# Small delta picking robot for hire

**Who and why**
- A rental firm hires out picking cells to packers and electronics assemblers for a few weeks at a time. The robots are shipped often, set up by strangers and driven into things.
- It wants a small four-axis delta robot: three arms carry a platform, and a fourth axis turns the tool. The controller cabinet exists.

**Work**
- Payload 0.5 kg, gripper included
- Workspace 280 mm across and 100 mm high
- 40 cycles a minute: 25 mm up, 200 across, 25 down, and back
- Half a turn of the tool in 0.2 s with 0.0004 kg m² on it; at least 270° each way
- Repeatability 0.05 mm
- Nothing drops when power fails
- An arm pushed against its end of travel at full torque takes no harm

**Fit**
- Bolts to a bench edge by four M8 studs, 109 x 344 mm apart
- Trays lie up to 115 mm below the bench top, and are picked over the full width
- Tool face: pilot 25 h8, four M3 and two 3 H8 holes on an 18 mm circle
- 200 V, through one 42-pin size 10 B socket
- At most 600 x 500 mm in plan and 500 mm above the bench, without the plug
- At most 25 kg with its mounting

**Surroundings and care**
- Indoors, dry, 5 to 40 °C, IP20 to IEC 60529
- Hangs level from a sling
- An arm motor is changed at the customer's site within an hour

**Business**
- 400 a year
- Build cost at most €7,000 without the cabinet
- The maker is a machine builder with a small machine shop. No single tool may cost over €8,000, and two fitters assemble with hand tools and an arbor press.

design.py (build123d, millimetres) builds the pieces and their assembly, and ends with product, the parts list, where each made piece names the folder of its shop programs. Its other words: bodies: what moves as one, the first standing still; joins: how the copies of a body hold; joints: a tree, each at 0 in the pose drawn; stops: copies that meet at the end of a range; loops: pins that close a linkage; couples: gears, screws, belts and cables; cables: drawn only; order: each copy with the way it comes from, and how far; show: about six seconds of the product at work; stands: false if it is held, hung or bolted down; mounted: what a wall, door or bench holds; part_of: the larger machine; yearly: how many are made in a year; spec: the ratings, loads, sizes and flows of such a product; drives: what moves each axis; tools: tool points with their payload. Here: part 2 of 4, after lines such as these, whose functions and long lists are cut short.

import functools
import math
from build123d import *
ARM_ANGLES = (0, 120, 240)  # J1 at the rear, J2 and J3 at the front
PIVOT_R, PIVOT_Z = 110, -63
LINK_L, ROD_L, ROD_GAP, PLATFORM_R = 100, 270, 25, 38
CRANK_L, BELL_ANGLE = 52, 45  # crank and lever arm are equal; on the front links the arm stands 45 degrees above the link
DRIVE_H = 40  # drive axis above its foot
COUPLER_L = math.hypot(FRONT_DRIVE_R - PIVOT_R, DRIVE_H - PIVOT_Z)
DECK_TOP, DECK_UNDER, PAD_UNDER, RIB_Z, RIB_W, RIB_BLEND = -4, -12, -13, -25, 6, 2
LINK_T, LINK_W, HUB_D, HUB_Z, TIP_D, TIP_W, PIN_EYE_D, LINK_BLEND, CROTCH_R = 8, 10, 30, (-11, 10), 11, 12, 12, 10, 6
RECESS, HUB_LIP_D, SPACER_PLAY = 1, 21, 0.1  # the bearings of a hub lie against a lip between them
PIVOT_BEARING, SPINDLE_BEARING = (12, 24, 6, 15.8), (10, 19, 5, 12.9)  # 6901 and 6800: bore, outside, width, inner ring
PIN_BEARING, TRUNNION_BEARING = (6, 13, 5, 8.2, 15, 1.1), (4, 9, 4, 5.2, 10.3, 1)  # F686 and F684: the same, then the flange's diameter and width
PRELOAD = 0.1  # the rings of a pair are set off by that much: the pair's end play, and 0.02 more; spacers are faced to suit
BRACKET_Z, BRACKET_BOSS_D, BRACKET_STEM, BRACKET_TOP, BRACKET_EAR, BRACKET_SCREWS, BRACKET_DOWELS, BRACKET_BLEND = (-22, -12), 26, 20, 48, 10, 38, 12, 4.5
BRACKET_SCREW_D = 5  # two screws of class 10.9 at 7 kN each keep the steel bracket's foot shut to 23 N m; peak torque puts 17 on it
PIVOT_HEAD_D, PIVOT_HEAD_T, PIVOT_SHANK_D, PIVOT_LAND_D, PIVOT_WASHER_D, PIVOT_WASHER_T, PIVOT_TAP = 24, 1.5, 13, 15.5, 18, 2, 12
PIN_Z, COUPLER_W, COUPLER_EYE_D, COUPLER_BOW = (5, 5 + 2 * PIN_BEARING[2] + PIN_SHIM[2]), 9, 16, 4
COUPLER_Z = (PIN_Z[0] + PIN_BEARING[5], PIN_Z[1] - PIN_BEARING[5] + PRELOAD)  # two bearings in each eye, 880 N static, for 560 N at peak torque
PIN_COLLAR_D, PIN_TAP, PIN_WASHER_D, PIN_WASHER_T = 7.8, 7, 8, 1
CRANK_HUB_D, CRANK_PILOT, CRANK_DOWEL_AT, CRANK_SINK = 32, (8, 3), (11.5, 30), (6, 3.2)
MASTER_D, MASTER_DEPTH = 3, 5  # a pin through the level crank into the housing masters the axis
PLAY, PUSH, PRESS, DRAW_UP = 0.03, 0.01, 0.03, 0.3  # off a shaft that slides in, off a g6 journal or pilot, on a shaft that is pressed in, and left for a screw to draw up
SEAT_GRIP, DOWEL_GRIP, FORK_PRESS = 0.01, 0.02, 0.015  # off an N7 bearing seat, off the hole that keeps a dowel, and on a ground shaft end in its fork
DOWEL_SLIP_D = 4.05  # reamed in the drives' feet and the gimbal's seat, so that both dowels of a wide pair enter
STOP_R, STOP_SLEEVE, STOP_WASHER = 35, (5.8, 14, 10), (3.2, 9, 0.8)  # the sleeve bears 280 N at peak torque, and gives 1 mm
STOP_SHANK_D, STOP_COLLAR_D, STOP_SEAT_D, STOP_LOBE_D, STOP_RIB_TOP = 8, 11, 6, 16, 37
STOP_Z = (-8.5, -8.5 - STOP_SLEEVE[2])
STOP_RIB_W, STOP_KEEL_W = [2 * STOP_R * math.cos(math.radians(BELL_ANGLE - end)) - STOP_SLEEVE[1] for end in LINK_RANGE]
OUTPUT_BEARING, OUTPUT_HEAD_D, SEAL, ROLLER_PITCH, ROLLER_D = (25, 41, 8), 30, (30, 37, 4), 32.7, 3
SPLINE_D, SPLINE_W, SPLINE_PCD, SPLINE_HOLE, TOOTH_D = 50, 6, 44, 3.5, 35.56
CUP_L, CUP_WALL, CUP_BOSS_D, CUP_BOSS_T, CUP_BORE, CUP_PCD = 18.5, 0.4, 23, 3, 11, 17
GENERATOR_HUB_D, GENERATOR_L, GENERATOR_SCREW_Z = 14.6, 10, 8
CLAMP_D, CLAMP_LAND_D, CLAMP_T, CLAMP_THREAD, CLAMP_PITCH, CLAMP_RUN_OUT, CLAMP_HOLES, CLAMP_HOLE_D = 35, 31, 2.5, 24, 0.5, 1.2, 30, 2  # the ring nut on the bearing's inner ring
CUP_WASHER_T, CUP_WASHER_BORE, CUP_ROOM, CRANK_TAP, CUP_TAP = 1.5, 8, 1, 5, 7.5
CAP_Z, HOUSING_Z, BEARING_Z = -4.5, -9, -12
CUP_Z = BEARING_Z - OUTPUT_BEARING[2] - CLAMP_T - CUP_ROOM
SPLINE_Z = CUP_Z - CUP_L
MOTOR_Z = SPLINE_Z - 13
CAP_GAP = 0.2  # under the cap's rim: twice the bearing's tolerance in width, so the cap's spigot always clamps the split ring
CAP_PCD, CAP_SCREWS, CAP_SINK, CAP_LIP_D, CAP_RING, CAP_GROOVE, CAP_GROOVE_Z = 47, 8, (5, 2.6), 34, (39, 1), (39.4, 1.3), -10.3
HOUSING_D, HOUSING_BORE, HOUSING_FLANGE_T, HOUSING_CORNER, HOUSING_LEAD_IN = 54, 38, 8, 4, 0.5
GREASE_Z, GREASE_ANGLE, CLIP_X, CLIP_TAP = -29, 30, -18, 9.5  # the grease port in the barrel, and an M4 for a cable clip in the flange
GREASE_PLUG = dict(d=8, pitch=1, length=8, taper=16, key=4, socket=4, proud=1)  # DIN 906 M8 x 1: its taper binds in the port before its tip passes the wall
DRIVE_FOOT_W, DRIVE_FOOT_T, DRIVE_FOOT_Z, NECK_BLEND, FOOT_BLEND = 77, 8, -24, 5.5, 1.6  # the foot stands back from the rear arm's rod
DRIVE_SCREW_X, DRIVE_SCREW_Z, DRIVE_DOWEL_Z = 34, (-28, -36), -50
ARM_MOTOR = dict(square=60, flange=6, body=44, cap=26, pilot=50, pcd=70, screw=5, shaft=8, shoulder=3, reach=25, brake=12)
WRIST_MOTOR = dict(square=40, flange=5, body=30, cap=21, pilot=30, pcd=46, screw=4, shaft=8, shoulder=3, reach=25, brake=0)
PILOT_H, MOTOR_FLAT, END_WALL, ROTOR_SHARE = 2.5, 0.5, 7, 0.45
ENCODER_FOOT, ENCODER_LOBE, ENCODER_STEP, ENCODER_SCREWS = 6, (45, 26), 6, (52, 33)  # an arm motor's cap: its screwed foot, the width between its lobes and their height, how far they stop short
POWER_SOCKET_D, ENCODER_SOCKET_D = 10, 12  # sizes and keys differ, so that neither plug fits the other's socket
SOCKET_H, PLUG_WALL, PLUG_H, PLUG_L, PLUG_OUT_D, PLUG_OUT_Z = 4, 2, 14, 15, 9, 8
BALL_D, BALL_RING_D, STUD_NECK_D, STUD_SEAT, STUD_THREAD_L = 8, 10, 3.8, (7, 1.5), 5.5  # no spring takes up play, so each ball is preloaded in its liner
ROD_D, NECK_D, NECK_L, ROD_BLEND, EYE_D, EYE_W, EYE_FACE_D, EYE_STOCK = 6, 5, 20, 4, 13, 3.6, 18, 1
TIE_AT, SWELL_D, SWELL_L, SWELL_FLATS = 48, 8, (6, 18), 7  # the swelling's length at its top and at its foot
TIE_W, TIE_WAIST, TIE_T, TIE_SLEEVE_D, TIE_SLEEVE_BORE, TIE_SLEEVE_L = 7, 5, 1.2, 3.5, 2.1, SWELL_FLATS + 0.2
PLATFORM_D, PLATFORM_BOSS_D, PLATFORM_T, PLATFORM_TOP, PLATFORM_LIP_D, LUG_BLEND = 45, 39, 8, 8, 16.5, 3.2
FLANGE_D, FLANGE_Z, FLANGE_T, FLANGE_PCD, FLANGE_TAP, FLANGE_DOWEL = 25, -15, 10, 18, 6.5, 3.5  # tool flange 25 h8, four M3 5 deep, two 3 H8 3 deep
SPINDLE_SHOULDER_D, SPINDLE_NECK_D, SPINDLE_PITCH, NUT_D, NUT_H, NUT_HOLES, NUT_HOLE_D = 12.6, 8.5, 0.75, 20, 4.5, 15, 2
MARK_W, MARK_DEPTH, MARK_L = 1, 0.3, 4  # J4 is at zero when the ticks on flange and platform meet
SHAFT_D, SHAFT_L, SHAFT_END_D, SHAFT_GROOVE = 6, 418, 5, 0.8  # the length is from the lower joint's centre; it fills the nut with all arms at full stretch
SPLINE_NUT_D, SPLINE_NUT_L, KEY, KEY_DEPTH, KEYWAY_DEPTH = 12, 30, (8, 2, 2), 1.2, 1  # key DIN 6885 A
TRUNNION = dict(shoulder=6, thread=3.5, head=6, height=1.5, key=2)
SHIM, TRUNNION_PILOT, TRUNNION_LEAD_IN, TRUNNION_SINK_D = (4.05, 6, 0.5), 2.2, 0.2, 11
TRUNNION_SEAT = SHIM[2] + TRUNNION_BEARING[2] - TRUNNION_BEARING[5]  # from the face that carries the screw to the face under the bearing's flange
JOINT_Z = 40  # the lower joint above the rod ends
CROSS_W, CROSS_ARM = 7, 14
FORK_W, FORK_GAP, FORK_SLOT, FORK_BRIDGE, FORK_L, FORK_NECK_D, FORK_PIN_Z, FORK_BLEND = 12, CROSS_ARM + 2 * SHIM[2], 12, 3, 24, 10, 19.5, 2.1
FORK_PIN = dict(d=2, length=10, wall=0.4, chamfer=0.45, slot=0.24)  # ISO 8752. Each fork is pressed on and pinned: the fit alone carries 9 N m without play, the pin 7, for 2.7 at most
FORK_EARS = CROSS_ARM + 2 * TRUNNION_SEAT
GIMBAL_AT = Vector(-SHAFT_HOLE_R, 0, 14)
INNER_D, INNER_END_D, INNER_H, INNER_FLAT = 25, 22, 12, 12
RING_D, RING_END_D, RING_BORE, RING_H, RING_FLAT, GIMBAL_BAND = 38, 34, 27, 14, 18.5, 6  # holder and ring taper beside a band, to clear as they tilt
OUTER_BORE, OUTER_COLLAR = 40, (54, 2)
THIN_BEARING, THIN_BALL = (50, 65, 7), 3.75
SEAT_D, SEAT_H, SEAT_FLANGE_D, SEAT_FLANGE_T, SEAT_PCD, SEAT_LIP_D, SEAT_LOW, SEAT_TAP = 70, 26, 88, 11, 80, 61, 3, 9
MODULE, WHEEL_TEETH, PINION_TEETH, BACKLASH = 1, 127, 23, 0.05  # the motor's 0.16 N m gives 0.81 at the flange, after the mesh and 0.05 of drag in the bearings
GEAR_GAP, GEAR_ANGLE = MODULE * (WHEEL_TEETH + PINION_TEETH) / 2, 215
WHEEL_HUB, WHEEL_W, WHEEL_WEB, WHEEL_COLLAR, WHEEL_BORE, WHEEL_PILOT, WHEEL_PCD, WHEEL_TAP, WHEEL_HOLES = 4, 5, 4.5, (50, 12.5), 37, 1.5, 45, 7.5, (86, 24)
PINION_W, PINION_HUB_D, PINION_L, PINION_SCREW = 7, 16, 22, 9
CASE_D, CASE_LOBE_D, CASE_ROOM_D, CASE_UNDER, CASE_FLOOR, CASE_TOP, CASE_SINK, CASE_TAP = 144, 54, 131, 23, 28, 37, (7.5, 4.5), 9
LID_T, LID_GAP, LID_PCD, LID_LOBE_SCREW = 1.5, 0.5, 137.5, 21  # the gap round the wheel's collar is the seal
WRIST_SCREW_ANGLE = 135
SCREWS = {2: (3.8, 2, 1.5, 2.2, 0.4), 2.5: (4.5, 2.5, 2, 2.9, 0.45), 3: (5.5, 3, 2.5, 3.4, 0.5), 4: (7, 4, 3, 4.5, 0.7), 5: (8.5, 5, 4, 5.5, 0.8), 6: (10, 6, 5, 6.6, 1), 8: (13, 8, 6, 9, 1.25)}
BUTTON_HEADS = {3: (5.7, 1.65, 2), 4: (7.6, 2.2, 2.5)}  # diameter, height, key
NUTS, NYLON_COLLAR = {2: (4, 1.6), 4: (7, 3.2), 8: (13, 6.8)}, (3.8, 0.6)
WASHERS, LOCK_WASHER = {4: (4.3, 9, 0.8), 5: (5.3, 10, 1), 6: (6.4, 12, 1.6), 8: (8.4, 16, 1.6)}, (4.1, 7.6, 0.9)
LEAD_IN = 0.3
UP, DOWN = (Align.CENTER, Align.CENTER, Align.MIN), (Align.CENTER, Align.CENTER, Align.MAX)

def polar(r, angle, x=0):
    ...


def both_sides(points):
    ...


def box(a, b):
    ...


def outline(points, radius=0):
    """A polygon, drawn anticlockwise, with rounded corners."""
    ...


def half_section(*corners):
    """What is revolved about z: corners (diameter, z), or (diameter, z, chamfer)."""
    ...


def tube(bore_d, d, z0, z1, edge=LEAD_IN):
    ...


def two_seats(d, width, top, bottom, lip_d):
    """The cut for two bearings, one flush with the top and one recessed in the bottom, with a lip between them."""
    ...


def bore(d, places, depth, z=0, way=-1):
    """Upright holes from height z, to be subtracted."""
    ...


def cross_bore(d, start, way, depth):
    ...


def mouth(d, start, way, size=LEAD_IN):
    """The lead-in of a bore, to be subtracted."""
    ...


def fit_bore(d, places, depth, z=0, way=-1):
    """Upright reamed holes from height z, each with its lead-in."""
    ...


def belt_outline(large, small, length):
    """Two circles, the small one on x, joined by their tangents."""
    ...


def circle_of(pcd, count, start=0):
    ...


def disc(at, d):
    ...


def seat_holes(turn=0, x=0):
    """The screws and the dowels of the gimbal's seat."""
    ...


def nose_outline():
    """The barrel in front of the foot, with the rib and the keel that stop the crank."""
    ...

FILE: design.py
def housing_outline(flange):
    """The housing from the front: its square flange, or its barrel, on the foot and under the rib."""
    half, wide, foot = ARM_MOTOR["square"] / 2, DRIVE_FOOT_W / 2, DRIVE_FOOT_T - DRIVE_H
    sole = [(-wide, foot), (-wide, -DRIVE_H), (wide, -DRIVE_H), (wide, foot)]
    low = foot + NECK_BLEND  # the neck is the hollow that one cutter leaves between barrel and foot
    neck = Vector(math.sqrt((HOUSING_D / 2 + NECK_BLEND) ** 2 - low**2), low)
    touch = neck.normalized() * HOUSING_D / 2
    with BuildSketch(mode=Mode.PRIVATE) as plan:
        if flange:
            Polygon(*sole, (half, foot), (half, half), (-half, half), (-half, foot), align=None)
            fillet(plan.vertices().group_by(Axis.Y)[-1], HOUSING_CORNER)
            fillet(plan.vertices().filter_by(lambda corner: abs(corner.X) < half + 1 and corner.Y < 0), FOOT_BLEND)
        else:
            with BuildLine():
                Polyline((-neck.X, foot), *sole, (neck.X, foot))
                ThreePointArc(touch, (0, HOUSING_D / 2), (-touch.X, touch.Y))
                for side in (1, -1):
                    ThreePointArc((side * neck.X, foot), (side * (neck.X - NECK_BLEND), low), (side * touch.X, touch.Y))
            make_face()
        Rectangle(STOP_RIB_W, STOP_RIB_TOP, align=(Align.CENTER, Align.MIN))
        fillet(plan.vertices().filter_by(lambda corner: abs(corner.X) < STOP_RIB_W and 0 < corner.Y < half + 1), NECK_BLEND)
    return plan.sketch


def make_drive_housing():
    flange_z, floor, d = MOTOR_Z + HOUSING_FLANGE_T, BEARING_Z - OUTPUT_BEARING[2], OUTPUT_BEARING[1]
    with BuildPart() as housing:
        extrude(Plane.XY.offset(MOTOR_Z) * housing_outline(True), HOUSING_FLANGE_T, dir=(0, 0, 1))
        extrude(Plane.XY.offset(flange_z) * housing_outline(False), DRIVE_FOOT_Z - flange_z, dir=(0, 0, 1))
        extrude(Plane.XY.offset(DRIVE_FOOT_Z) * nose_outline(), HOUSING_Z - DRIVE_FOOT_Z, dir=(0, 0, 1))
        revolve(half_section((0, HOUSING_Z), (d + 2 * HOUSING_LEAD_IN, HOUSING_Z), (d, HOUSING_Z - HOUSING_LEAD_IN), (d, floor), (HOUSING_BORE, floor), (HOUSING_BORE, SPLINE_Z), (SPLINE_D, SPLINE_Z),
                             (SPLINE_D, MOTOR_Z + LEAD_IN), (SPLINE_D + 2 * LEAD_IN, MOTOR_Z), (0, MOTOR_Z)), Axis.Z, mode=Mode.SUBTRACT)  # both seats are H7
        add(bore(2.5, circle_of(CAP_PCD, CAP_SCREWS, 180 / CAP_SCREWS), 8, HOUSING_Z), mode=Mode.SUBTRACT)  # M2.5
        add(fit_bore(MASTER_D, circle_of(CAP_PCD, 2), MASTER_DEPTH, HOUSING_Z), mode=Mode.SUBTRACT)
        add(bore(3, circle_of(SPLINE_PCD, 6), 9, SPLINE_Z, 1), mode=Mode.SUBTRACT)  # M3
        add(bore(5, circle_of(ARM_MOTOR["pcd"], 4, 45), HOUSING_FLANGE_T, MOTOR_Z, 1), mode=Mode.SUBTRACT)  # M5
        add(cross_bore(GREASE_PLUG["d"], (0, 0, GREASE_Z), (*polar(1, GREASE_ANGLE), 0), HOUSING_D), mode=Mode.SUBTRACT)  # M8 x 1, for a taper plug to DIN 906
        add(cross_bore(4, (CLIP_X, ARM_MOTOR["square"] / 2, MOTOR_Z + HOUSING_FLANGE_T / 2), (0, -1, 0), CLIP_TAP), mode=Mode.SUBTRACT)  # M4
        for side in (1, -1):
            for hole, z in [(SCREWS[4][3], z) for z in DRIVE_SCREW_Z] + [(DOWEL_SLIP_D, DRIVE_DOWEL_Z)]:
                add(cross_bore(hole, (side * DRIVE_SCREW_X, -DRIVE_H, z), (0, 1, 0), DRIVE_FOOT_T + 1), mode=Mode.SUBTRACT)
            add(mouth(DOWEL_SLIP_D, (side * DRIVE_SCREW_X, DRIVE_FOOT_T - DRIVE_H, DRIVE_DOWEL_Z), (0, -1, 0)), mode=Mode.SUBTRACT)
    return housing.part


def cap_section():
    """Its spigot centres it in the bearing's seat, and the seal stops on a shoulder."""
    spigot, rim, shoulder = OUTPUT_BEARING[1] - PLAY, HOUSING_Z + CAP_GAP, CAP_Z - LEAD_IN - SEAL[2]
    return half_section((CAP_LIP_D, BEARING_Z), (spigot, BEARING_Z, LEAD_IN), (spigot, rim), (HOUSING_D, rim, LEAD_IN), (HOUSING_D, CAP_Z, LEAD_IN), (SEAL[1], CAP_Z, LEAD_IN), (SEAL[1], shoulder), (CAP_LIP_D, shoulder))


def make_bearing_cap():
    root, width = CAP_GROOVE
    with BuildPart() as cap:
        revolve(cap_section(), Axis.Z)
        revolve(tube(root, HOUSING_D, CAP_GROOVE_Z - width / 2, CAP_GROOVE_Z + width / 2), Axis.Z, mode=Mode.SUBTRACT)
        with Locations((0, 0, CAP_Z)), PolarLocations(CAP_PCD / 2, CAP_SCREWS, 180 / CAP_SCREWS):
            CounterBoreHole(SCREWS[2.5][3] / 2, CAP_SINK[0] / 2, CAP_SINK[1])
        with PolarLocations(CAP_PCD / 2, 2):
            Hole(SCREWS[MASTER_D][3] / 2)
    return cap.part


def output_section(stock=0):
    """Pilot for the crank, hardened seal land, journal, thread for the clamp ring, and the cup's seat with its spigot; stock lies on what is ground."""
    face, end = -LINK_T / 2, BEARING_Z - OUTPUT_BEARING[2] + CLAMP_RUN_OUT
    tip, spigot, land, journal = face + CRANK_PILOT[1], CUP_Z - CUP_BOSS_T + 0.5, OUTPUT_HEAD_D + 2 * stock, OUTPUT_BEARING[0] - PUSH + 2 * stock
    return half_section((0, spigot), (CUP_BORE - PLAY, spigot, LEAD_IN), (CUP_BORE - PLAY, CUP_Z), (CLAMP_THREAD, CUP_Z, CLAMP_PITCH), (CLAMP_THREAD, end), (journal, end + (journal - CLAMP_THREAD) / 2), (journal, BEARING_Z),
                        (land, BEARING_Z), (land, face, 0.5 + stock), (CRANK_PILOT[0] - PLAY, face), (CRANK_PILOT[0] - PLAY, tip, LEAD_IN), (0, tip))


def make_output_flange():
    face = -LINK_T / 2
    with BuildPart() as flange:
        revolve(output_section(), Axis.Z)
        add(bore(3, circle_of(CUP_PCD, 6), CRANK_TAP, face) + bore(3, circle_of(CUP_PCD, 6), CUP_TAP, CUP_Z, 1), mode=Mode.SUBTRACT)  # M3, blind, so that no grease passes the seal
        add(fit_bore(3 - DOWEL_GRIP, [polar(*CRANK_DOWEL_AT)], 4, face), mode=Mode.SUBTRACT)
    return flange.part


def make_clamp_ring():
    """A ring nut for a pin spanner; its land, at z = 0, bears on the inner ring alone."""
    with BuildPart() as ring:
        revolve(half_section((CLAMP_THREAD, 0), (CLAMP_LAND_D, 0), (CLAMP_LAND_D, 0.5), (CLAMP_D, 0.5), (CLAMP_D, CLAMP_T, LEAD_IN), (CLAMP_THREAD, CLAMP_T)), Axis.Z)  # M24 x 0.5
        with PolarLocations(CLAMP_HOLES / 2, 2):
            Hole(CLAMP_HOLE_D / 2)
    return ring.part


def make_cup_washer():
    with BuildPart() as washer:
        with BuildSketch():
            Circle(CUP_BOSS_D / 2)
            Circle(CUP_WASHER_BORE / 2, mode=Mode.SUBTRACT)
            with PolarLocations(CUP_PCD / 2, 6):
                Circle(SCREWS[3][3] / 2, mode=Mode.SUBTRACT)
        extrude(amount=CUP_WASHER_T)
    return washer.part


def crank_outline(stop_angle):
    """Hub and arm; a stop that doesn't lie on the arm has a lobe of its own."""
    with BuildSketch(mode=Mode.PRIVATE) as plan:
        add(belt_outline(CRANK_HUB_D, PIN_EYE_D, CRANK_L))
        if stop_angle:
            add(belt_outline(CRANK_HUB_D, STOP_LOBE_D, STOP_R), rotation=stop_angle)
            fillet(plan.vertices().sort_by_distance(polar(CRANK_HUB_D, stop_angle / 2))[0], CROTCH_R)
    return plan.sketch


def drive_crank(stop_angle):
    with BuildPart() as crank:
        extrude(crank_outline(stop_angle), LINK_T / 2, both=True)
        with Locations((0, 0, LINK_T / 2)), PolarLocations(CUP_PCD / 2, 6):
            CounterBoreHole(SCREWS[3][3] / 2, CRANK_SINK[0] / 2, CRANK_SINK[1])
        add(fit_bore(CRANK_PILOT[0], [(0, 0)], LINK_T, -LINK_T / 2, 1) + fit_bore(3, [polar(*CRANK_DOWEL_AT)], LINK_T, -LINK_T / 2, 1), mode=Mode.SUBTRACT)
        add(fit_bore(PIN_BEARING[0], [(CRANK_L, 0)], LINK_T, LINK_T / 2) + fit_bore(MASTER_D, [(CAP_PCD / 2, 0)], LINK_T, LINK_T / 2), mode=Mode.SUBTRACT)
        add(fit_bore(STOP_SHANK_D, [polar(STOP_R, stop_angle)], LINK_T, -LINK_T / 2, 1), mode=Mode.SUBTRACT)
    return crank.part


def make_crank():
    return drive_crank(0)


def make_rear_crank():
    """It lies along its link, so its stop stands above it, where the front cranks have theirs."""
    return drive_crank(BELL_ANGLE)


def make_stop_pin():
    """Pressed into the crank from behind, up to its collar."""
    (collar, end), shank, tip = STOP_Z, STOP_SHANK_D + PRESS, LINK_T / 2 - DRAW_UP
    with BuildPart() as pin:
        revolve(half_section((0, end), (STOP_SEAT_D, end, LEAD_IN), (STOP_SEAT_D, collar), (STOP_COLLAR_D, collar, LEAD_IN), (STOP_COLLAR_D, -LINK_T / 2), (shank, -LINK_T / 2), (shank, tip, LEAD_IN), (0, tip)), Axis.Z)
        add(bore(3, [(0, 0)], PIN_TAP, end, 1), mode=Mode.SUBTRACT)  # M3
    return pin.part


def make_coupler_pin():
    d, foot, end = PIN_BEARING[0], -LINK_T / 2 + DRAW_UP, PIN_Z[1] - DRAW_UP
    with BuildPart() as pin:
        revolve(half_section((0, foot), (d + PRESS, foot, LEAD_IN), (d + PRESS, LINK_T / 2), (PIN_COLLAR_D, LINK_T / 2), (PIN_COLLAR_D, PIN_Z[0]), (d - PUSH, PIN_Z[0]), (d - PUSH, end, LEAD_IN), (0, end)), Axis.Z)
        add(bore(3, [(0, 0)], PIN_TAP, end), mode=Mode.SUBTRACT)  # M3
    return pin.part


def make_coupler_washer():
    with BuildPart() as washer:
        Cylinder(PIN_WASHER_D / 2, PIN_WASHER_T, align=UP)
        Hole(SCREWS[3][3] / 2)
    return washer.part


def coupler_outline():
    with BuildSketch(mode=Mode.PRIVATE) as plan:
        with BuildLine(mode=Mode.PRIVATE):
            bow = ThreePointArc((-COUPLER_L / 2, 0), (0, COUPLER_BOW), (COUPLER_L / 2, 0))
        SlotArc(bow, COUPLER_W)
        with Locations((-COUPLER_L / 2, 0), (COUPLER_L / 2, 0)):
            Circle(COUPLER_EYE_D / 2)
        fillet(plan.vertices().filter_by(lambda corner: abs(corner.X) < COUPLER_L / 2), LINK_BLEND)
    return plan.sketch


def make_coupler():
    (bottom, top), d, eyes = COUPLER_Z, PIN_BEARING[1] - SEAT_GRIP, circle_of(COUPLER_L, 2)
    with BuildPart() as coupler:
        extrude(Plane.XY.offset(bottom) * coupler_outline(), top - bottom, dir=(0, 0, 1))
        add(fit_bore(d, eyes, top - bottom, top) + [mouth(d, (x, y, bottom), (0, 0, 1)) for x, y in eyes], mode=Mode.SUBTRACT)
    return coupler.part


# Drive links and their pivots


def link_outline(bell):
    """Hub, arm and tip, with the coupler's eye on the arm or on a lever that stands above it."""
    with BuildSketch(mode=Mode.PRIVATE) as plan:
        Circle(HUB_D / 2)
        for length, angle, eye in ((LINK_L, 0, TIP_D), (CRANK_L, bell, PIN_EYE_D)):
            Rectangle(length, LINK_W, rotation=angle, align=(Align.MIN, Align.CENTER))
            with Locations(polar(length, angle)):
                Circle(eye / 2)
        necks = [corner for corner in plan.vertices() if sum(edge.geom_type == GeomType.LINE and min((edge @ end - Vector(corner)).length for end in (0, 1)) < 0.01 for edge in plan.edges()) == 1]
        crotch = [corner for corner in necks if bell and 0 < math.degrees(math.atan2(corner.Y, corner.X)) < bell and Vector(corner).length < HUB_D]
        fillet([corner for corner in necks if corner not in crotch], LINK_BLEND)
        if bell:  # the web between arm and lever
            reach = (LINK_W / 2 + CROTCH_R) / math.sin(math.radians(bell / 2))
            touch = reach * math.cos(math.radians(bell / 2))
            add(outline([(0, 0), (touch, 0), polar(reach, bell / 2), polar(touch, bell)]) - disc(polar(reach, bell / 2), 2 * CROTCH_R))
    return plan.sketch


def drive_link(bell):
    with BuildPart() as link:
        extrude(link_outline(bell), LINK_T / 2, both=True)
        with Locations((0, 0, HUB_Z[0])):
            Cylinder(HUB_D / 2, HUB_Z[1] - HUB_Z[0], align=UP)
        with Locations((LINK_L, 0)):
            Cylinder(TIP_D / 2, TIP_W)
            Hole(3 / 2)  # M3, for a ball stud on each side
        revolve(two_seats(PIVOT_BEARING[1] - SEAT_GRIP, PIVOT_BEARING[2], HUB_Z[1], HUB_Z[0], HUB_LIP_D), Axis.Z, mode=Mode.SUBTRACT)
        add(fit_bore(PIN_BEARING[0], [polar(CRANK_L, bell)], LINK_T, LINK_T / 2), mode=Mode.SUBTRACT)
    return link.part


def make_rear_link():
    return drive_link(0)


def make_near_link():
    return drive_link(BELL_ANGLE)


def make_far_link():
    with BuildPart() as link:
        add(mirror(make_near_link(), Plane.YZ, mode=Mode.PRIVATE))
    return link.part


def spacer(bore_d, d, length):
    with BuildPart() as ring:
        Cylinder(d / 2, length, align=UP)
        Hole(bore_d / 2)
    return ring.part


def make_hub_spacer():
    """Between the inner rings, and shorter than the hub's lip: the pivot screw draws the pair to its preload."""
    return spacer(PIVOT_BEARING[0] + SPACER_PLAY, PIVOT_LAND_D, HUB_Z[1] - HUB_Z[0] - RECESS - 2 * PIVOT_BEARING[2] - PRELOAD)


def bracket_outline():
    top = PAD_UNDER - PIVOT_Z
    with BuildSketch(mode=Mode.PRIVATE) as plan:
        Circle(BRACKET_BOSS_D / 2)
        Rectangle(BRACKET_STEM, top, align=(Align.CENTER, Align.MIN))
        with Locations((0, top)):
            Rectangle(BRACKET_TOP, BRACKET_EAR, align=(Align.CENTER, Align.MAX))
        fillet(plan.vertices().filter_by(lambda corner: abs(corner.X) < BRACKET_STEM and corner.Y > 1), BRACKET_BLEND)
    return plan.sketch


def make_pivot_bracket():
    top, middle, land = PAD_UNDER - PIVOT_Z, sum(BRACKET_Z) / 2, HUB_Z[0] + RECESS
    with BuildPart() as bracket:
        extrude(Plane.XY.offset(BRACKET_Z[0]) * bracket_outline(), BRACKET_Z[1] - BRACKET_Z[0], dir=(0, 0, 1))
        with Locations((0, 0, BRACKET_Z[1])):
            Cylinder(PIVOT_LAND_D / 2, land - BRACKET_Z[1], align=UP)
        add(fit_bore(PIVOT_SHANK_D, [(0, 0)], land - BRACKET_Z[0], BRACKET_Z[0], 1), mode=Mode.SUBTRACT)
        for side in (1, -1):
            add(cross_bore(SCREWS[BRACKET_SCREW_D][3], (side * BRACKET_SCREWS / 2, top, middle), (0, -1, 0), BRACKET_EAR + 1), mode=Mode.SUBTRACT)
            dowel = (3 - DOWEL_GRIP, (side * BRACKET_DOWELS / 2, top, middle), (0, -1, 0))
            add([cross_bore(*dowel, 7), mouth(*dowel)], mode=Mode.SUBTRACT)
    return bracket.part


def make_pivot_shaft():
    """Pressed into the bracket from behind, up to its head."""
    d, shank, back = PIVOT_BEARING[0] - PUSH, PIVOT_SHANK_D + PRESS, BRACKET_Z[0] - PIVOT_HEAD_T
    step, end = HUB_Z[0] + RECESS - DRAW_UP, HUB_Z[1] - PRELOAD - DRAW_UP
    with BuildPart() as shaft:
        revolve(half_section((0, back), (PIVOT_HEAD_D, back, 0.5), (PIVOT_HEAD_D, BRACKET_Z[0]), (shank, BRACKET_Z[0]), (shank, step, LEAD_IN), (d, step), (d, end, 0.5), (0, end)), Axis.Z)
        add(bore(4, [(0, 0)], PIVOT_TAP, end), mode=Mode.SUBTRACT)  # M4
    return shaft.part


def make_pivot_washer():
    """Its land bears on the inner ring alone."""
    hole = SCREWS[4][3]
    with BuildPart() as washer:
        revolve(half_section((hole, 0), (PIVOT_LAND_D, 0), (PIVOT_LAND_D, 0.5), (PIVOT_WASHER_D, 0.5), (PIVOT_WASHER_D, PIVOT_WASHER_T, LEAD_IN), (hole, PIVOT_WASHER_T)), Axis.Z)
    return washer.part


# Rods and ties


def rod_forging(eye_w=EYE_W + 2 * EYE_STOCK):
    """One piece from eye to eye, with a swelling for each tie; the eyes lie about x."""
    end, tie, top, foot = ROD_L / 2, ROD_L / 2 - TIE_AT, SWELL_L[0] / 2, SWELL_L[1] / 2
    half = [(ROD_D / 2, tie - foot), (SWELL_D / 2, tie - top), (SWELL_D / 2, tie + top), (ROD_D / 2, tie + foot), (ROD_D / 2, end - NECK_L), (NECK_D / 2, end - math.sqrt(EYE_D**2 - NECK_D**2) / 2)]
    with BuildPart(mode=Mode.PRIVATE) as forging:
        with BuildSketch(Plane.XZ) as side:
            with BuildLine():
                Polyline(*[(r, -z) for r, z in half[::-1]], *half)
                for way in (1, -1):
                    ThreePointArc((NECK_D / 2, way * half[-1][1]), (EYE_D / 2, way * end), (0, way * (end + EYE_D / 2)))
                Line((0, -end - EYE_D / 2), (0, end + EYE_D / 2))
            make_face()
            fillet(side.vertices().filter_by(lambda corner: corner.X > 1), ROD_BLEND)
        revolve(axis=Axis.Z)
        add([cross_bore(EYE_FACE_D, (side * eye_w / 2, 0, way * end), (side, 0, 0), EYE_D) for side in (1, -1) for way in (1, -1)], mode=Mode.SUBTRACT)
    return forging.part


def make_rod():
    with BuildPart() as rod:
        add(rod_forging(EYE_W))
        for way in (1, -1):
            add(cross_bore(BALL_RING_D - PRESS, (-EYE_W, 0, way * ROD_L / 2), (1, 0, 0), 2 * EYE_W), mode=Mode.SUBTRACT)
            add(cross_bore(TIE_SLEEVE_D, (0, -SWELL_D, way * (ROD_L / 2 - TIE_AT)), (0, 1, 0), 2 * SWELL_D), mode=Mode.SUBTRACT)
            with Locations(*[(0, side * (SWELL_FLATS + SWELL_D) / 2, way * (ROD_L / 2 - TIE_AT)) for side in (1, -1)]):  # flats for the tie plates
                Box(SWELL_D, SWELL_D, SWELL_L[1], mode=Mode.SUBTRACT)
    return rod.part


def make_tie_plate():
    with BuildPart() as plate:
        with BuildSketch() as plan:
            Rectangle(ROD_GAP, TIE_WAIST)
            with GridLocations(ROD_GAP, 0, 2, 1):
                Circle(TIE_W / 2)
            fillet(plan.vertices().filter_by(lambda corner: abs(corner.Y) > 1), TIE_WAIST)
            with GridLocations(ROD_GAP, 0, 2, 1):
                Circle(SCREWS[2][3] / 2, mode=Mode.SUBTRACT)
        extrude(amount=TIE_T)
    return plate.part


def make_tie_sleeve():
    with BuildPart() as sleeve:
        revolve(tube(TIE_SLEEVE_BORE, TIE_SLEEVE_D - 0.05, -TIE_SLEEVE_L / 2, TIE_SLEEVE_L / 2, 0.1), Axis.Z)
    return sleeve.part


# Platform and wrist


def platform_outline():
    with BuildSketch(mode=Mode.PRIVATE) as plan:
        Circle(PLATFORM_D / 2)
        for angle in ARM_ANGLES:
            Rectangle(PLATFORM_R + PLATFORM_T / 2, TIP_W, rotation=angle, align=(Align.MIN, Align.CENTER))
        fillet(plan.vertices().filter_by(lambda corner: Vector(corner).length < PLATFORM_R), LUG_BLEND)
    return plan.sketch


def make_platform():
    low = -PLATFORM_T / 2
    with BuildPart() as platform:
        extrude(platform_outline(), PLATFORM_T / 2, both=True)
        fillet(platform.edges().filter_by(lambda edge: abs(edge.length - TIP_W) < 0.01 and edge.center().length > PLATFORM_R), PLATFORM_T / 2 - 0.001)
        Cylinder(PLATFORM_BOSS_D / 2, PLATFORM_TOP, align=UP)
        revolve(two_seats(SPINDLE_BEARING[1] - SEAT_GRIP, SPINDLE_BEARING[2], PLATFORM_TOP, low, PLATFORM_LIP_D), Axis.Z, mode=Mode.SUBTRACT)
        with PolarLocations(PLATFORM_R, 3):
            Cylinder(3 / 2, TIP_W, rotation=(90, 0, 0), mode=Mode.SUBTRACT)  # M3, for a ball stud on each side
        with BuildSketch(Plane.XY.offset(low)):
            with PolarLocations((FLANGE_D + MARK_L) / 2, 1, GEAR_ANGLE + 90):
                SlotCenterToCenter(MARK_L, MARK_W)
        extrude(amount=MARK_DEPTH, mode=Mode.SUBTRACT)
    return platform.part


def make_spindle_spacer():
    """Between the inner rings, and thinner than the platform's lip: the nut draws the pair to its preload."""
    return spacer(SPINDLE_BEARING[0] + SPACER_PLAY, SPINDLE_SHOULDER_D, PLATFORM_TOP + PLATFORM_T / 2 - RECESS - 2 * SPINDLE_BEARING[2] - PRELOAD)

def spindle_section(stock=0):
    """Tool flange, journal with M10 x 0.75 above the bearings, and the stub for the fork; stock lies on the stub, which is ground."""
    d, back, seat_z, thread_end, hub = SPINDLE_BEARING[0], FLANGE_Z + FLANGE_T, -PLATFORM_T / 2 + RECESS, PLATFORM_TOP + NUT_H + 0.5, JOINT_Z - FORK_L
    stub, top = SHAFT_D + FORK_PRESS + 2 * stock, JOINT_Z - FORK_SLOT - FORK_BRIDGE
    return half_section((0, FLANGE_Z), (FLANGE_D - 0.02, FLANGE_Z, 0.5), (FLANGE_D - 0.02, back, LEAD_IN), (SPINDLE_SHOULDER_D, back), (SPINDLE_SHOULDER_D, seat_z), (d, seat_z), (d, thread_end, 0.5),
                        (SPINDLE_NECK_D, thread_end), (SPINDLE_NECK_D, hub), (stub, hub), (stub, top, LEAD_IN + stock), (0, top))


def pin_hole(z):
    """For a fork's pin, along y."""
    return cross_bore(FORK_PIN["d"], (0, -FORK_W / 2, z), (0, 1, 0), FORK_W)


def make_spindle():
    with BuildPart() as spindle:
        revolve(spindle_section(), Axis.Z)
        add(pin_hole(JOINT_Z - FORK_PIN_Z), mode=Mode.SUBTRACT)
        with BuildSketch(Plane.XZ.offset(MARK_DEPTH - FLANGE_D / 2)):
            with Locations((0, FLANGE_Z + FLANGE_T)):
                SlotCenterToCenter(2 * MARK_L, MARK_W, rotation=90)
        extrude(amount=-MARK_DEPTH, mode=Mode.SUBTRACT)
        add(bore(3, circle_of(FLANGE_PCD, 4, 45), FLANGE_TAP, FLANGE_Z, 1), mode=Mode.SUBTRACT)  # M3, tapped 5 deep
        add(fit_bore(3, circle_of(FLANGE_PCD, 2), FLANGE_DOWEL, FLANGE_Z, 1), mode=Mode.SUBTRACT)  # 3 H8, reamed 3 deep
    return spindle.part


def make_spindle_nut():
    d = SPINDLE_BEARING[0]
    with BuildPart() as nut:
        revolve(half_section((d, 0), (SPINDLE_SHOULDER_D, 0), (SPINDLE_SHOULDER_D, 0.5), (NUT_D, 0.5), (NUT_D, NUT_H, 0.5), (d, NUT_H)), Axis.Z)  # M10 x 0.75
        with PolarLocations(NUT_HOLES / 2, 2):
            Hole(NUT_HOLE_D / 2)
    return nut.part


def trunnion_holes(axis, reach, depth):
    """For two shoulder screws in faces that lie at reach on the axis: an H7 pilot for the shoulder, and M3 behind it."""
    d, ends = TRUNNION_BEARING[0], [(Vector(axis) * side * reach, Vector(axis) * -side) for side in (1, -1)]
    return [cut for end in ends for cut in (mouth(d, *end, TRUNNION_LEAD_IN), cross_bore(d, *end, TRUNNION_PILOT), cross_bore(3, *end, depth))]


def trunnion_seats(axis, reach):
    """For the bearings of those screws: one N7 bore through both walls, and a face for each flange."""
    d, ends = TRUNNION_BEARING[1] - SEAT_GRIP, [(Vector(axis) * side * (reach + TRUNNION_SEAT), Vector(axis) * side) for side in (1, -1)]
    return [cut for start, out in ends for cut in (mouth(d, start, -out), cross_bore(d, start, -out, reach + TRUNNION_SEAT), cross_bore(TRUNNION_SINK_D, start, out, TRUNNION_SEAT))]


def flats(axis, reach):
    """What is milled off a turned piece to leave two flats."""
    return [cross_bore(4 * reach, Vector(axis) * side * reach, Vector(axis) * side, reach) for side in (1, -1)]


def fork_outline(hub_w):
    """A fork from the side, as (x, z); the joint's centre is the origin."""
    ear, gap, bridge = FORK_EARS / 2, FORK_GAP / 2, FORK_SLOT + FORK_BRIDGE
    half = [(gap, FORK_SLOT), (gap, -FORK_W / 2), (ear, -FORK_W / 2), (ear, bridge), (hub_w / 2, bridge), (hub_w / 2, FORK_L)]
    with BuildSketch(mode=Mode.PRIVATE) as side:
        add(outline(half + [(-x, z) for x, z in half[::-1]]))
        fillet(side.vertices().filter_by(lambda corner: 0 < corner.Y < FORK_L - 1 and (abs(corner.X) > gap - 1 or hub_w == FORK_W)), FORK_BLEND)
    return side.sketch


def ear_outline():
    """A fork's ear from outside, as (y, z)."""
    return disc((0, 0), FORK_W) + outline(box((-FORK_W / 2, 0), (FORK_W / 2, FORK_L)))


def joint_fork(shaft_d, neck_d=0):
    """Its hub is square, or, with a neck's diameter, round."""
    with BuildPart() as fork:
        extrude(Plane.XZ * fork_outline(neck_d or FORK_W), FORK_W / 2, both=True)
        extrude(Plane.YZ * ear_outline(), FORK_EARS, both=True, mode=Mode.INTERSECT)
        if neck_d:
            revolve(tube(neck_d, 2 * FORK_EARS, FORK_SLOT + FORK_BRIDGE, FORK_L + 1), Axis.Z, mode=Mode.SUBTRACT)
        add(fit_bore(shaft_d, [(0, 0)], FORK_L - FORK_SLOT, FORK_L), mode=Mode.SUBTRACT)
        add(trunnion_seats((1, 0, 0), CROSS_ARM / 2), mode=Mode.SUBTRACT)
        add(pin_hole(FORK_PIN_Z), mode=Mode.SUBTRACT)
    return fork.part


def make_fork():
    return joint_fork(SHAFT_D)


def make_shaft_fork():
    return joint_fork(SHAFT_END_D, FORK_NECK_D)


def cross_outline():
    with BuildSketch(mode=Mode.PRIVATE) as plan:
        Rectangle(CROSS_ARM, CROSS_W)
        Rectangle(CROSS_W, CROSS_ARM)
        fillet(plan.vertices().filter_by(lambda corner: Vector(corner).length < CROSS_W), FORK_BLEND)
    return plan.sketch


def make_cross():
    with BuildPart() as cross:
        extrude(cross_outline(), CROSS_W / 2, both=True)
        for axis in ((1, 0, 0), (0, 1, 0)):
            add(trunnion_holes(axis, CROSS_ARM / 2, CROSS_ARM / 2), mode=Mode.SUBTRACT)
    return cross.part


def tapered_ring(bore_d, end_d, d, height):
    return half_section((bore_d, -height / 2, LEAD_IN), (end_d, -height / 2), (d, -GIMBAL_BAND / 2), (d, GIMBAL_BAND / 2), (end_d, height / 2), (bore_d, height / 2, LEAD_IN))


def make_inner_holder():
    """Its trunnions lie along y; a set screw on x bears on the spline nut's key."""
    with BuildPart() as holder:
        revolve(tapered_ring(SPLINE_NUT_D, INNER_END_D, INNER_D, INNER_H), Axis.Z)
        add(flats((0, 1, 0), INNER_FLAT) + trunnion_holes((0, 1, 0), INNER_FLAT, INNER_FLAT), mode=Mode.SUBTRACT)
        Box(SPLINE_NUT_D / 2 + KEYWAY_DEPTH, KEY[1], INNER_H, align=(Align.MIN, Align.CENTER, Align.CENTER), mode=Mode.SUBTRACT)  # P9, tight on the key
        add(cross_bore(4, (0, 0, 0), (1, 0, 0), INNER_D), mode=Mode.SUBTRACT)  # M4
    return holder.part


def make_gimbal_ring():
    """Its trunnions lie along x, its bearings along y."""
    with BuildPart() as ring:
        revolve(tapered_ring(RING_BORE, RING_END_D, RING_D, RING_H), Axis.Z)
        add(flats((1, 0, 0), RING_FLAT) + trunnion_holes((1, 0, 0), RING_FLAT, RING_FLAT), mode=Mode.SUBTRACT)
        add(trunnion_seats((0, 1, 0), INNER_FLAT), mode=Mode.SUBTRACT)
    return ring.part


def make_outer_holder():
    """z is measured from the top of the base; its bearings lie along x."""
    d, foot = THIN_BEARING[0] - PUSH, SEAT_LOW - OUTER_COLLAR[1]
    with BuildPart() as holder:
        revolve(half_section((OUTER_BORE, foot), (OUTER_COLLAR[0], foot, LEAD_IN), (OUTER_COLLAR[0], SEAT_LOW), (d, SEAT_LOW), (d, SEAT_H, LEAD_IN), (OUTER_BORE, SEAT_H, LEAD_IN)), Axis.Z)
        with Locations((0, 0, GIMBAL_AT.Z)):
            add(trunnion_seats((1, 0, 0), RING_FLAT), mode=Mode.SUBTRACT)
        add(bore(2, circle_of(WHEEL_PCD, 4, 45), WHEEL_TAP, SEAT_H), mode=Mode.SUBTRACT)  # M2
    return holder.part


def make_gimbal_seat():
    """Of steel, so that it keeps its grip on the bearings when it is warm; its barrel centres the motor mount."""
    d, barrel, (screws, dowels) = THIN_BEARING[1] - 2 * SEAT_GRIP, SEAT_D - PLAY, seat_holes()
    with BuildPart() as housing:
        revolve(half_section((SEAT_LIP_D, 0), (SEAT_FLANGE_D, 0, LEAD_IN), (SEAT_FLANGE_D, SEAT_FLANGE_T, LEAD_IN), (barrel, SEAT_FLANGE_T), (barrel, SEAT_H - DRAW_UP, 0.5), (d, SEAT_H - DRAW_UP, 0.5),
                             (d, SEAT_LOW), (SEAT_LIP_D, SEAT_LOW)), Axis.Z)
        add(bore(SCREWS[4][3], screws, SEAT_FLANGE_T, way=1) + fit_bore(DOWEL_SLIP_D, dowels, SEAT_FLANGE_T, way=1), mode=Mode.SUBTRACT)
    return housing.part


def make_seat_spacer():
    """Between the outer rings: it preloads the pair against the holder's collar and the wheel."""
    with BuildPart() as ring:
        revolve(tube(SEAT_LIP_D, THIN_BEARING[1] - SPACER_PLAY, 0, SEAT_H - SEAT_LOW - 2 * THIN_BEARING[2] + PRELOAD, 0.2), Axis.Z)
    return ring.part


def gear_outline(teeth):
    """Involute teeth of 20 degrees, the first one on x."""
    pitch, pressure = MODULE * teeth / 2, math.radians(20)
    base, root, tip = pitch * math.cos(pressure), pitch - 1.25 * MODULE, pitch + MODULE
    involute = lambda r: math.tan(math.acos(min(base / r, 1))) - math.acos(min(base / r, 1))
    half = lambda r: math.degrees((math.pi * MODULE / 2 - BACKLASH) / (2 * pitch) + involute(pitch) - involute(r))
    start, edges = max(root, base), []
    for angle in (360 * k / teeth for k in range(teeth)):
        for side in (-1, 1):
            edges.append(Edge.make_three_point_arc(*(polar(r, angle + side * half(r)) for r in (start, pitch, tip))))
            if start > root:
                edges.append(Edge.make_line(polar(root, angle + side * half(root)), polar(start, angle + side * half(start))))
        edges.append(Edge.make_line(polar(tip, angle - half(tip)), polar(tip, angle + half(tip))))
        edges.append(Edge.make_line(polar(root, angle + half(root)), polar(root, angle + 360 / teeth - half(root))))
    face = Face(Wire(edges))
    return face if face.normal_at().Z > 0 else -face


def wheel_section(d):
    """The wheel out to diameter d; z = 0 lies on the outer holder, and its collar runs in the lid."""
    hub, rim, (recess, collar) = OUTER_COLLAR[0], WHEEL_HUB + WHEEL_W, WHEEL_COLLAR
    return half_section((WHEEL_BORE, -WHEEL_PILOT), (OUTER_BORE - PLAY, -WHEEL_PILOT, LEAD_IN), (OUTER_BORE - PLAY, 0), (hub, 0), (hub, WHEEL_HUB, 0.8), (d, WHEEL_HUB), (d, rim), (hub, rim, 0.8), (hub, collar, LEAD_IN),
                        (recess, collar), (recess, WHEEL_WEB), (WHEEL_BORE, WHEEL_WEB))


def make_wrist_wheel():
    with BuildPart() as wheel:
        extrude(Plane.XY.offset(WHEEL_HUB) * gear_outline(WHEEL_TEETH), WHEEL_W)
        Hole(WHEEL_HOLES[0] / 2)
        revolve(wheel_section(WHEEL_HOLES[0] + 2), Axis.Z)
        with PolarLocations(WHEEL_PCD / 2, 4, 45):
            Hole(SCREWS[2][3] / 2)
        with PolarLocations(WHEEL_HOLES[0] / 2, 8):
            Hole(WHEEL_HOLES[1] / 2)
    return wheel.part


def pinion_section(d):
    """z = 0 seats on the shoulder of the motor's shaft."""
    teeth = PINION_L - PINION_W
    return half_section((0, 0), (PINION_HUB_D, 0, 0.5), (PINION_HUB_D, teeth, 0.6), (d, teeth), (d, PINION_L), (0, PINION_L))


def make_wrist_pinion():
    with BuildPart() as pinion:
        extrude(Plane.XY.offset(PINION_L - PINION_W) * gear_outline(PINION_TEETH), PINION_W)
        revolve(pinion_section(PINION_HUB_D + 2), Axis.Z)
        add(fit_bore(WRIST_MOTOR["shaft"], [(0, 0)], PINION_L, way=1), mode=Mode.SUBTRACT)
        add(cross_bore(4, (0, 0, PINION_SCREW), (1, 0, 0), PINION_HUB_D), mode=Mode.SUBTRACT)  # M4
    return pinion.part


def case_outline(d=CASE_D):
    return belt_outline(d, CASE_LOBE_D, GEAR_GAP)


def case_holes():
    """The screws of the wrist motor, and those of the lid."""
    return [polar(WRIST_MOTOR["pcd"] / 2, WRIST_SCREW_ANGLE - GEAR_ANGLE + turn, GEAR_GAP) for turn in (0, 180)], [(GEAR_GAP + LID_LOBE_SCREW, 0), *circle_of(LID_PCD, 6)[1:]]


def make_motor_mount():
    """The wrist's gear case; x points to the motor, which hangs below it. Its two H7 bores set the gears' distance, and its lip holds the seat's bearings down."""
    sole, lip, (motor_screws, lid_screws), screws = SEAT_FLANGE_T, SEAT_H + PRELOAD, case_holes(), seat_holes()[0]
    with BuildPart() as mount:
        extrude(Plane.XY.offset(CASE_UNDER) * case_outline(), CASE_TOP - CASE_UNDER, dir=(0, 0, 1))
        extrude(Plane.XY.offset(sole) * case_outline(SEAT_FLANGE_D), CASE_UNDER - sole, dir=(0, 0, 1))
        add(bore(CASE_ROOM_D, [(0, 0)], CASE_TOP - CASE_FLOOR, CASE_TOP) + bore(SEAT_LIP_D, [(0, 0)], CASE_TOP, CASE_TOP), mode=Mode.SUBTRACT)
        add(fit_bore(SEAT_D, [(0, 0)], lip - sole, sole, 1) + fit_bore(WRIST_MOTOR["pilot"], [(GEAR_GAP, 0)], CASE_TOP - sole, sole, 1), mode=Mode.SUBTRACT)
        add(bore(CASE_SINK[0], screws, CASE_SINK[1], CASE_FLOOR) + bore(SCREWS[4][3], screws, CASE_FLOOR - sole, CASE_FLOOR), mode=Mode.SUBTRACT)
        add(bore(4, motor_screws, CASE_TAP, sole, 1) + bore(3, lid_screws, CASE_TAP, CASE_TOP), mode=Mode.SUBTRACT)  # M4 and M3
    return mount.part


def make_gear_lid():
    with BuildPart() as lid:
        extrude(case_outline(), LID_T, dir=(0, 0, 1))
        Hole(OUTER_COLLAR[0] / 2 + LID_GAP)
        with Locations(*case_holes()[1]):
            Hole(SCREWS[3][3] / 2)
    return lid.part


# Bought parts


def key_socket(key, top, depth):
    return extrude(Plane.XY.offset(top) * Face(Wire.make_polygon(circle_of(key / math.cos(math.pi / 6), 6))), -depth, mode=Mode.PRIVATE)


@functools.cache
def make_cap_screw(d, length):
    head, height, key = SCREWS[d][:3]
    with BuildPart() as screw:
        revolve(half_section((0, -length), (d, -length, d / 10), (d, 0), (head, 0), (head, height, d / 12), (0, height)), Axis.Z)
        add(key_socket(key, height, 0.55 * height), mode=Mode.SUBTRACT)
    return screw.part


@functools.cache
def make_button_screw(d, length):
    head, height, key = BUTTON_HEADS[d]
    with BuildPart() as screw:
        with BuildSketch(Plane.XZ):
            with BuildLine():
                Polyline((0.6 * key, height), (0, height), (0, -length), (0.4 * d, -length), (d / 2, d / 10 - length), (d / 2, 0), (head / 2, 0), (head / 2, 0.3))
                RadiusArc((0.6 * key, height), (head / 2, 0.3), 0.6 * head)
            make_face()
        revolve(axis=Axis.Z)
        add(key_socket(key, height, 0.6 * height), mode=Mode.SUBTRACT)
    return screw.part


@functools.cache
def make_set_screw(d, length):
    with BuildPart() as screw:
        revolve(half_section((0, -length), (d, -length, d / 8), (d, 0), (0, 0)), Axis.Z)
        add(key_socket(d / 2, 0, d / 2), mode=Mode.SUBTRACT)
    return screw.part


def make_grease_plug():
    """z = 0 is its outer end; its thread has the nominal diameter midway along."""
    d, length, edge = GREASE_PLUG["d"], GREASE_PLUG["length"], 0.6 * GREASE_PLUG["pitch"]
    swell = length / 2 / GREASE_PLUG["taper"]
    with BuildPart() as plug:
        revolve(half_section((0, -length), (d - swell, -length, edge), (d + swell, 0, edge), (0, 0)), Axis.Z)
        add(key_socket(GREASE_PLUG["key"], 0, GREASE_PLUG["socket"]), mode=Mode.SUBTRACT)
    return plug.part


def make_trunnion_screw():
    """z = 0 is under its head."""
    d, shoulder, end = TRUNNION_BEARING[0] - PUSH, -TRUNNION["shoulder"], -TRUNNION["shoulder"] - TRUNNION["thread"]
    with BuildPart() as screw:
        revolve(half_section((0, end), (3, end, LEAD_IN), (3, shoulder), (d, shoulder, 0.1), (d, 0), (TRUNNION["head"], 0), (TRUNNION["head"], TRUNNION["height"], LEAD_IN), (0, TRUNNION["height"])), Axis.Z)
        add(key_socket(TRUNNION["key"], TRUNNION["height"], TRUNNION["height"]), mode=Mode.SUBTRACT)
    return screw.part


@functools.cache
def make_nut(d):
    flats, height = NUTS[d]
    with BuildPart() as nut:
        add(key_socket(flats, height, height))
        revolve(half_section((d, 0), (1.2 * flats, 0, 0.12 * flats), (1.2 * flats, height, 0.12 * flats), (d, height)), Axis.Z, mode=Mode.INTERSECT)
    return nut.part


def make_lock_nut(d):
    height, (collar_d, collar_h) = NUTS[d][1], NYLON_COLLAR
    with BuildPart() as nut:
        add(make_nut(d))
        revolve(half_section((d, height), (collar_d, height), (collar_d, height + collar_h, collar_h / 2), (d, height + collar_h)), Axis.Z)
    return nut.part


@functools.cache
def make_washer(d):
    return spacer(*WASHERS[d])


def make_lock_washer():
    """Drawn pressed flat."""
    with BuildPart() as washer:
        add(spacer(*LOCK_WASHER))
        Box(LOCK_WASHER[1], 0.4, 4 * LOCK_WASHER[2], align=(Align.MIN, Align.CENTER, Align.CENTER), mode=Mode.SUBTRACT)
    return washer.part


@functools.cache
def make_dowel(d, length):
    with BuildPart() as dowel:
        revolve(half_section((0, 0), (d, 0, d / 12), (d, length, d / 12), (0, length)), Axis.Z)
    return dowel.part


def make_spring_pin():
    """Drawn pressed into its hole, about its middle, with its slot at +x."""
    d, length = FORK_PIN["d"], FORK_PIN["length"]
    with BuildPart() as pin:
        Cylinder(d / 2, length)
        chamfer(pin.edges().filter_by(GeomType.CIRCLE), FORK_PIN["chamfer"], FORK_PIN["wall"] / 2)
        Hole(d / 2 - FORK_PIN["wall"])
        Box(d, FORK_PIN["slot"], length, align=(Align.MIN, Align.CENTER, Align.CENTER), mode=Mode.SUBTRACT)
    return pin.part


def make_clinch_stud(d, length):
    """z = 0 is flush with the sheet's outside."""
    with BuildPart() as stud:
        revolve(half_section((0, 0), (d, 0), (d, length, 0.12 * d), (0, length)), Axis.Z)
    return stud.part


def make_o_ring(bore_d, cord):
    with BuildPart() as ring:
        Torus((bore_d + cord) / 2, cord / 2)
    return ring.part


def make_stud(d, length):
    with BuildPart() as stud:
        revolve(half_section((0, -length), (d, -length, d / 10), (d, 0, d / 10), (0, 0)), Axis.Z)
    return stud.part


@functools.cache
def make_inner_ring(bearing):
    bore_d, _, width, ring_d = bearing[:4]
    with BuildPart() as ring:
        Cylinder(ring_d / 2, width, align=UP)
        Hole(bore_d / 2)
    return ring.part


@functools.cache
def make_outer_ring(bearing):
    """The outer ring with its shields."""
    _, d, width, ring_d = bearing
    with BuildPart() as ring:
        revolve(tube(ring_d + 0.6, d, 0, width, width / 20), Axis.Z)
    return ring.part


def ball_row(bearing, share=0.14):
    # A small bearing's balls are one bead on its inner ring
    bore_d, d, width = bearing[:3]
    return Solid.make_torus((bore_d + d) / 4, share * (d - bore_d), Plane.XY.offset(width / 2))


@functools.cache
def make_flanged_inner_ring(bearing):
    with BuildPart() as ring:
        add([make_inner_ring(bearing), ball_row(bearing)])
    return ring.part


@functools.cache
def make_flanged_outer_ring(bearing):
    """With its sunk shields; the flange is at the top."""
    _, d, width, ring_d, flange_d, flange_t = bearing
    shield, land, sunk = ring_d + 0.6, d - 1.2, 0.2
    with BuildPart() as ring:
        revolve(half_section((shield, sunk), (land, sunk), (land, 0), (d, 0, 0.15), (d, width - flange_t), (flange_d, width - flange_t), (flange_d, width), (land, width), (land, width - sunk), (shield, width - sunk)), Axis.Z)
        add(ball_row(bearing, 0.155), mode=Mode.SUBTRACT)
    return ring.part


def thin_ring(bore_d, d):
    width = THIN_BEARING[2]
    with BuildPart() as ring:
        revolve(half_section((bore_d, 0, LEAD_IN), (d, 0, LEAD_IN), (d, width, LEAD_IN), (bore_d, width, LEAD_IN)), Axis.Z)
        with Locations((0, 0, width / 2)):
            Torus(sum(THIN_BEARING[:2]) / 4, 0.52 * THIN_BALL, mode=Mode.SUBTRACT)
    return ring.part


def make_thin_inner_ring():
    # The row of balls is one bead on the inner ring
    with BuildPart() as ring:
        revolve(half_section((THIN_BEARING[0], 0, LEAD_IN), (sum(THIN_BEARING[:2]) / 2 - 0.6 * THIN_BALL, 0), (sum(THIN_BEARING[:2]) / 2 - 0.6 * THIN_BALL, THIN_BEARING[2]), (THIN_BEARING[0], THIN_BEARING[2], LEAD_IN)), Axis.Z)
        with Locations((0, 0, THIN_BEARING[2] / 2)):
            Torus(sum(THIN_BEARING[:2]) / 4, THIN_BALL / 2)
    return ring.part


def make_thin_outer_ring():
    return thin_ring(sum(THIN_BEARING[:2]) / 2 + 0.6 * THIN_BALL, THIN_BEARING[1])


def make_roller_outer_ring():
    d, width = OUTPUT_BEARING[1] - PUSH, OUTPUT_BEARING[2]
    track, half = ROLLER_PITCH + 0.5, 0.7 * ROLLER_D
    with BuildPart() as ring:
        revolve(half_section((track, 0), (d, 0, 0.4), (d, width, 0.4), (track, width), (track, width / 2 + half), (track + 2 * half, width / 2), (track, width / 2 - half)), Axis.Z)
    return ring.part


def make_roller_inner_ring():
    # The crossed rollers are one ridge on the inner ring
    d, _, width = OUTPUT_BEARING
    track, half = ROLLER_PITCH - 0.5, 0.7 * ROLLER_D
    with BuildPart() as ring:
        revolve(half_section((d, 0, 0.4), (track, 0), (track, width / 2 - half), (ROLLER_PITCH, width / 2 - half), (ROLLER_PITCH + 2 * half, width / 2), (ROLLER_PITCH, width / 2 + half),
                             (track, width / 2 + half), (track, width), (d, width, 0.4)), Axis.Z)
    return ring.part


def make_shaft_seal():
    lip, d, width = SEAL
    with BuildPart() as seal:
        revolve(half_section((d - 2, 0), (d, 0, LEAD_IN), (d, width), (lip + 1, width), (lip - 0.1, 1), (lip + 1.2, 0.4), (lip + 2.4, width - 1), (d - 2, width - 1)), Axis.Z)
    return seal.part


def make_circular_spline():
    """z = 0 seats on the housing, and the motor comes from +z."""
    # Its 62 teeth, and the 60 of the flexspline, are drawn smooth
    with BuildPart() as ring:
        revolve(tube(TOOTH_D + 0.07, SPLINE_D - 2 * PUSH, 0, SPLINE_W, 0.5), Axis.Z)
        with PolarLocations(SPLINE_PCD / 2, 6):
            Hole(SPLINE_HOLE / 2)
    return ring.part


def make_flexspline():
    d, floor = TOOTH_D - 0.25, -CUP_L
    inner = d - 3 * CUP_WALL
    with BuildPart() as cup:
        revolve(half_section((CUP_BORE, floor), (CUP_BOSS_D, floor), (CUP_BOSS_D, floor + 0.2), (d - CUP_WALL, floor + 0.2, 1.5), (d - CUP_WALL, -CUP_WALL), (d, 0), (d, SPLINE_W), (inner, SPLINE_W),
                             (inner, floor + 0.2 + CUP_WALL, 1.3), (CUP_BOSS_D, floor + 0.2 + CUP_WALL), (CUP_BOSS_D, floor + CUP_BOSS_T), (CUP_BORE, floor + CUP_BOSS_T)), Axis.Z)
        with PolarLocations(CUP_PCD / 2, 6):
            Hole(SPLINE_HOLE / 2)
    return cup.part


def make_wave_generator():
    d, race, top, shaft = 0.95 * TOOTH_D, 0.82 * TOOTH_D, SPLINE_W - 0.3, ARM_MOTOR["shaft"]
    with BuildPart() as plug:
        revolve(half_section((shaft, 0), (d, 0), (d, top), (race + 2, top), (race + 2, top - 1.5), (race - 2, top - 1.5), (race - 2, top), (GENERATOR_HUB_D, top), (GENERATOR_HUB_D, GENERATOR_L), (shaft, GENERATOR_L)), Axis.Z)
        for way in ((1, 0, 0), (0, -1, 0)):
            add(cross_bore(3, (0, 0, GENERATOR_SCREW_Z), way, GENERATOR_HUB_D), mode=Mode.SUBTRACT)
    return plug.part


def motor_section(motor):
    """A servo's square body, relieved at the corners for its screws."""
    notch = motor["square"] - motor["pcd"] / math.sqrt(2) + SCREWS[motor["screw"]][0] + 1
    with BuildSketch(mode=Mode.PRIVATE) as section:
        Rectangle(motor["square"], motor["square"])
        with GridLocations(motor["square"], motor["square"], 2, 2):
            RectangleRounded(notch, notch, SCREWS[motor["screw"]][0] / 2, mode=Mode.SUBTRACT)
    return section.sketch


def motor_rooms(motor):
    """The case's bore, and the heights of its front wall, the winding's end, its rear wall and its back."""
    back = -motor["flange"] - motor["body"]
    return 0.82 * motor["square"], -END_WALL, back + END_WALL + motor["brake"], back + END_WALL, back


def motor_sockets(motor):
    """Power on the case, encoder on the cap; z points out of the motor's top."""
    back = motor_rooms(motor)[-1]
    return [Pos(0, motor["square"] / 2, z) * Rot(-90, 0, 0) for z in (back + 12, back - motor["cap"] / 2)]


def encoder_screws():
    return both_sides([(side * ENCODER_SCREWS[0] / 2, ENCODER_SCREWS[1] / 2) for side in (1, -1)])


def make_motor_case(motor):
    """The flange lies on z = 0 and the shaft points to +z."""
    room, front, _, rear, back = motor_rooms(motor)
    journal = motor["shaft"] + 2.1
    with BuildPart() as case:
        with BuildSketch():
            RectangleRounded(motor["square"], motor["square"], HOUSING_CORNER)
            with PolarLocations(motor["pcd"] / 2, 4, 45):
                Circle(SCREWS[motor["screw"]][3] / 2, mode=Mode.SUBTRACT)
        extrude(amount=-motor["flange"])
        extrude(Plane.XY.offset(back) * motor_section(motor), motor["body"])
        revolve(tube(journal, motor["pilot"] - 2 * PUSH, -1, PILOT_H), Axis.Z)
        revolve(half_section((0, back), (journal, back), (journal, rear), (room, rear), (room, front), (journal, front), (journal, 0), (0, 0)), Axis.Z, mode=Mode.SUBTRACT)
        if motor is ARM_MOTOR:
            add(bore(3, encoder_screws(), END_WALL, back, 1), mode=Mode.SUBTRACT)  # M3
        with Locations(motor_sockets(motor)[0]):
            Cylinder(POWER_SOCKET_D / 2, SOCKET_H, align=UP)
    return case.part


def make_motor_stator(motor):
    room, front, end, _, _ = motor_rooms(motor)
    gap = ROTOR_SHARE * motor["square"] + 0.8
    with BuildPart() as stator:
        revolve(half_section((gap + 2, end + 1), (room - 4, end + 1, 1.5), (room - 4, end + 5), (room, end + 5), (room, front - 5), (room - 4, front - 5), (room - 4, front - 1, 1.5), (gap + 2, front - 1),
                             (gap + 2, front - 5), (gap, front - 5), (gap, end + 5), (gap + 2, end + 5)), Axis.Z)
    return stator.part


def make_motor_rotor(motor, flats_at):
    """Shaft, magnets and the encoder's disc; two flats take the set screws."""
    _, front, end, rear, back = motor_rooms(motor)
    shaft, journal, magnets, disc_d = motor["shaft"] - PUSH, motor["shaft"] + 2, ROTOR_SHARE * motor["square"], 0.5 * motor["square"]
    with BuildPart() as rotor:
        revolve(half_section((0, back - 7), (disc_d, back - 7), (disc_d, back - 6), (journal, back - 6), (journal, rear + 0.1), (journal + 3, rear + 0.1), (journal + 3, end + 5), (magnets, end + 5), (magnets, front - 5),
                             (journal + 3, front - 5), (journal + 3, front - 0.1), (journal, front - 0.1), (journal, motor["shoulder"]), (shaft, motor["shoulder"]), (shaft, motor["reach"], LEAD_IN), (0, motor["reach"])), Axis.Z)
        with Locations((0, 0, flats_at)), PolarLocations(motor["shaft"] / 2 - MOTOR_FLAT, 2, 0, 180):
            Box(shaft, shaft, 3.6, align=(Align.MIN, Align.CENTER, Align.CENTER), mode=Mode.SUBTRACT)
    return rotor.part
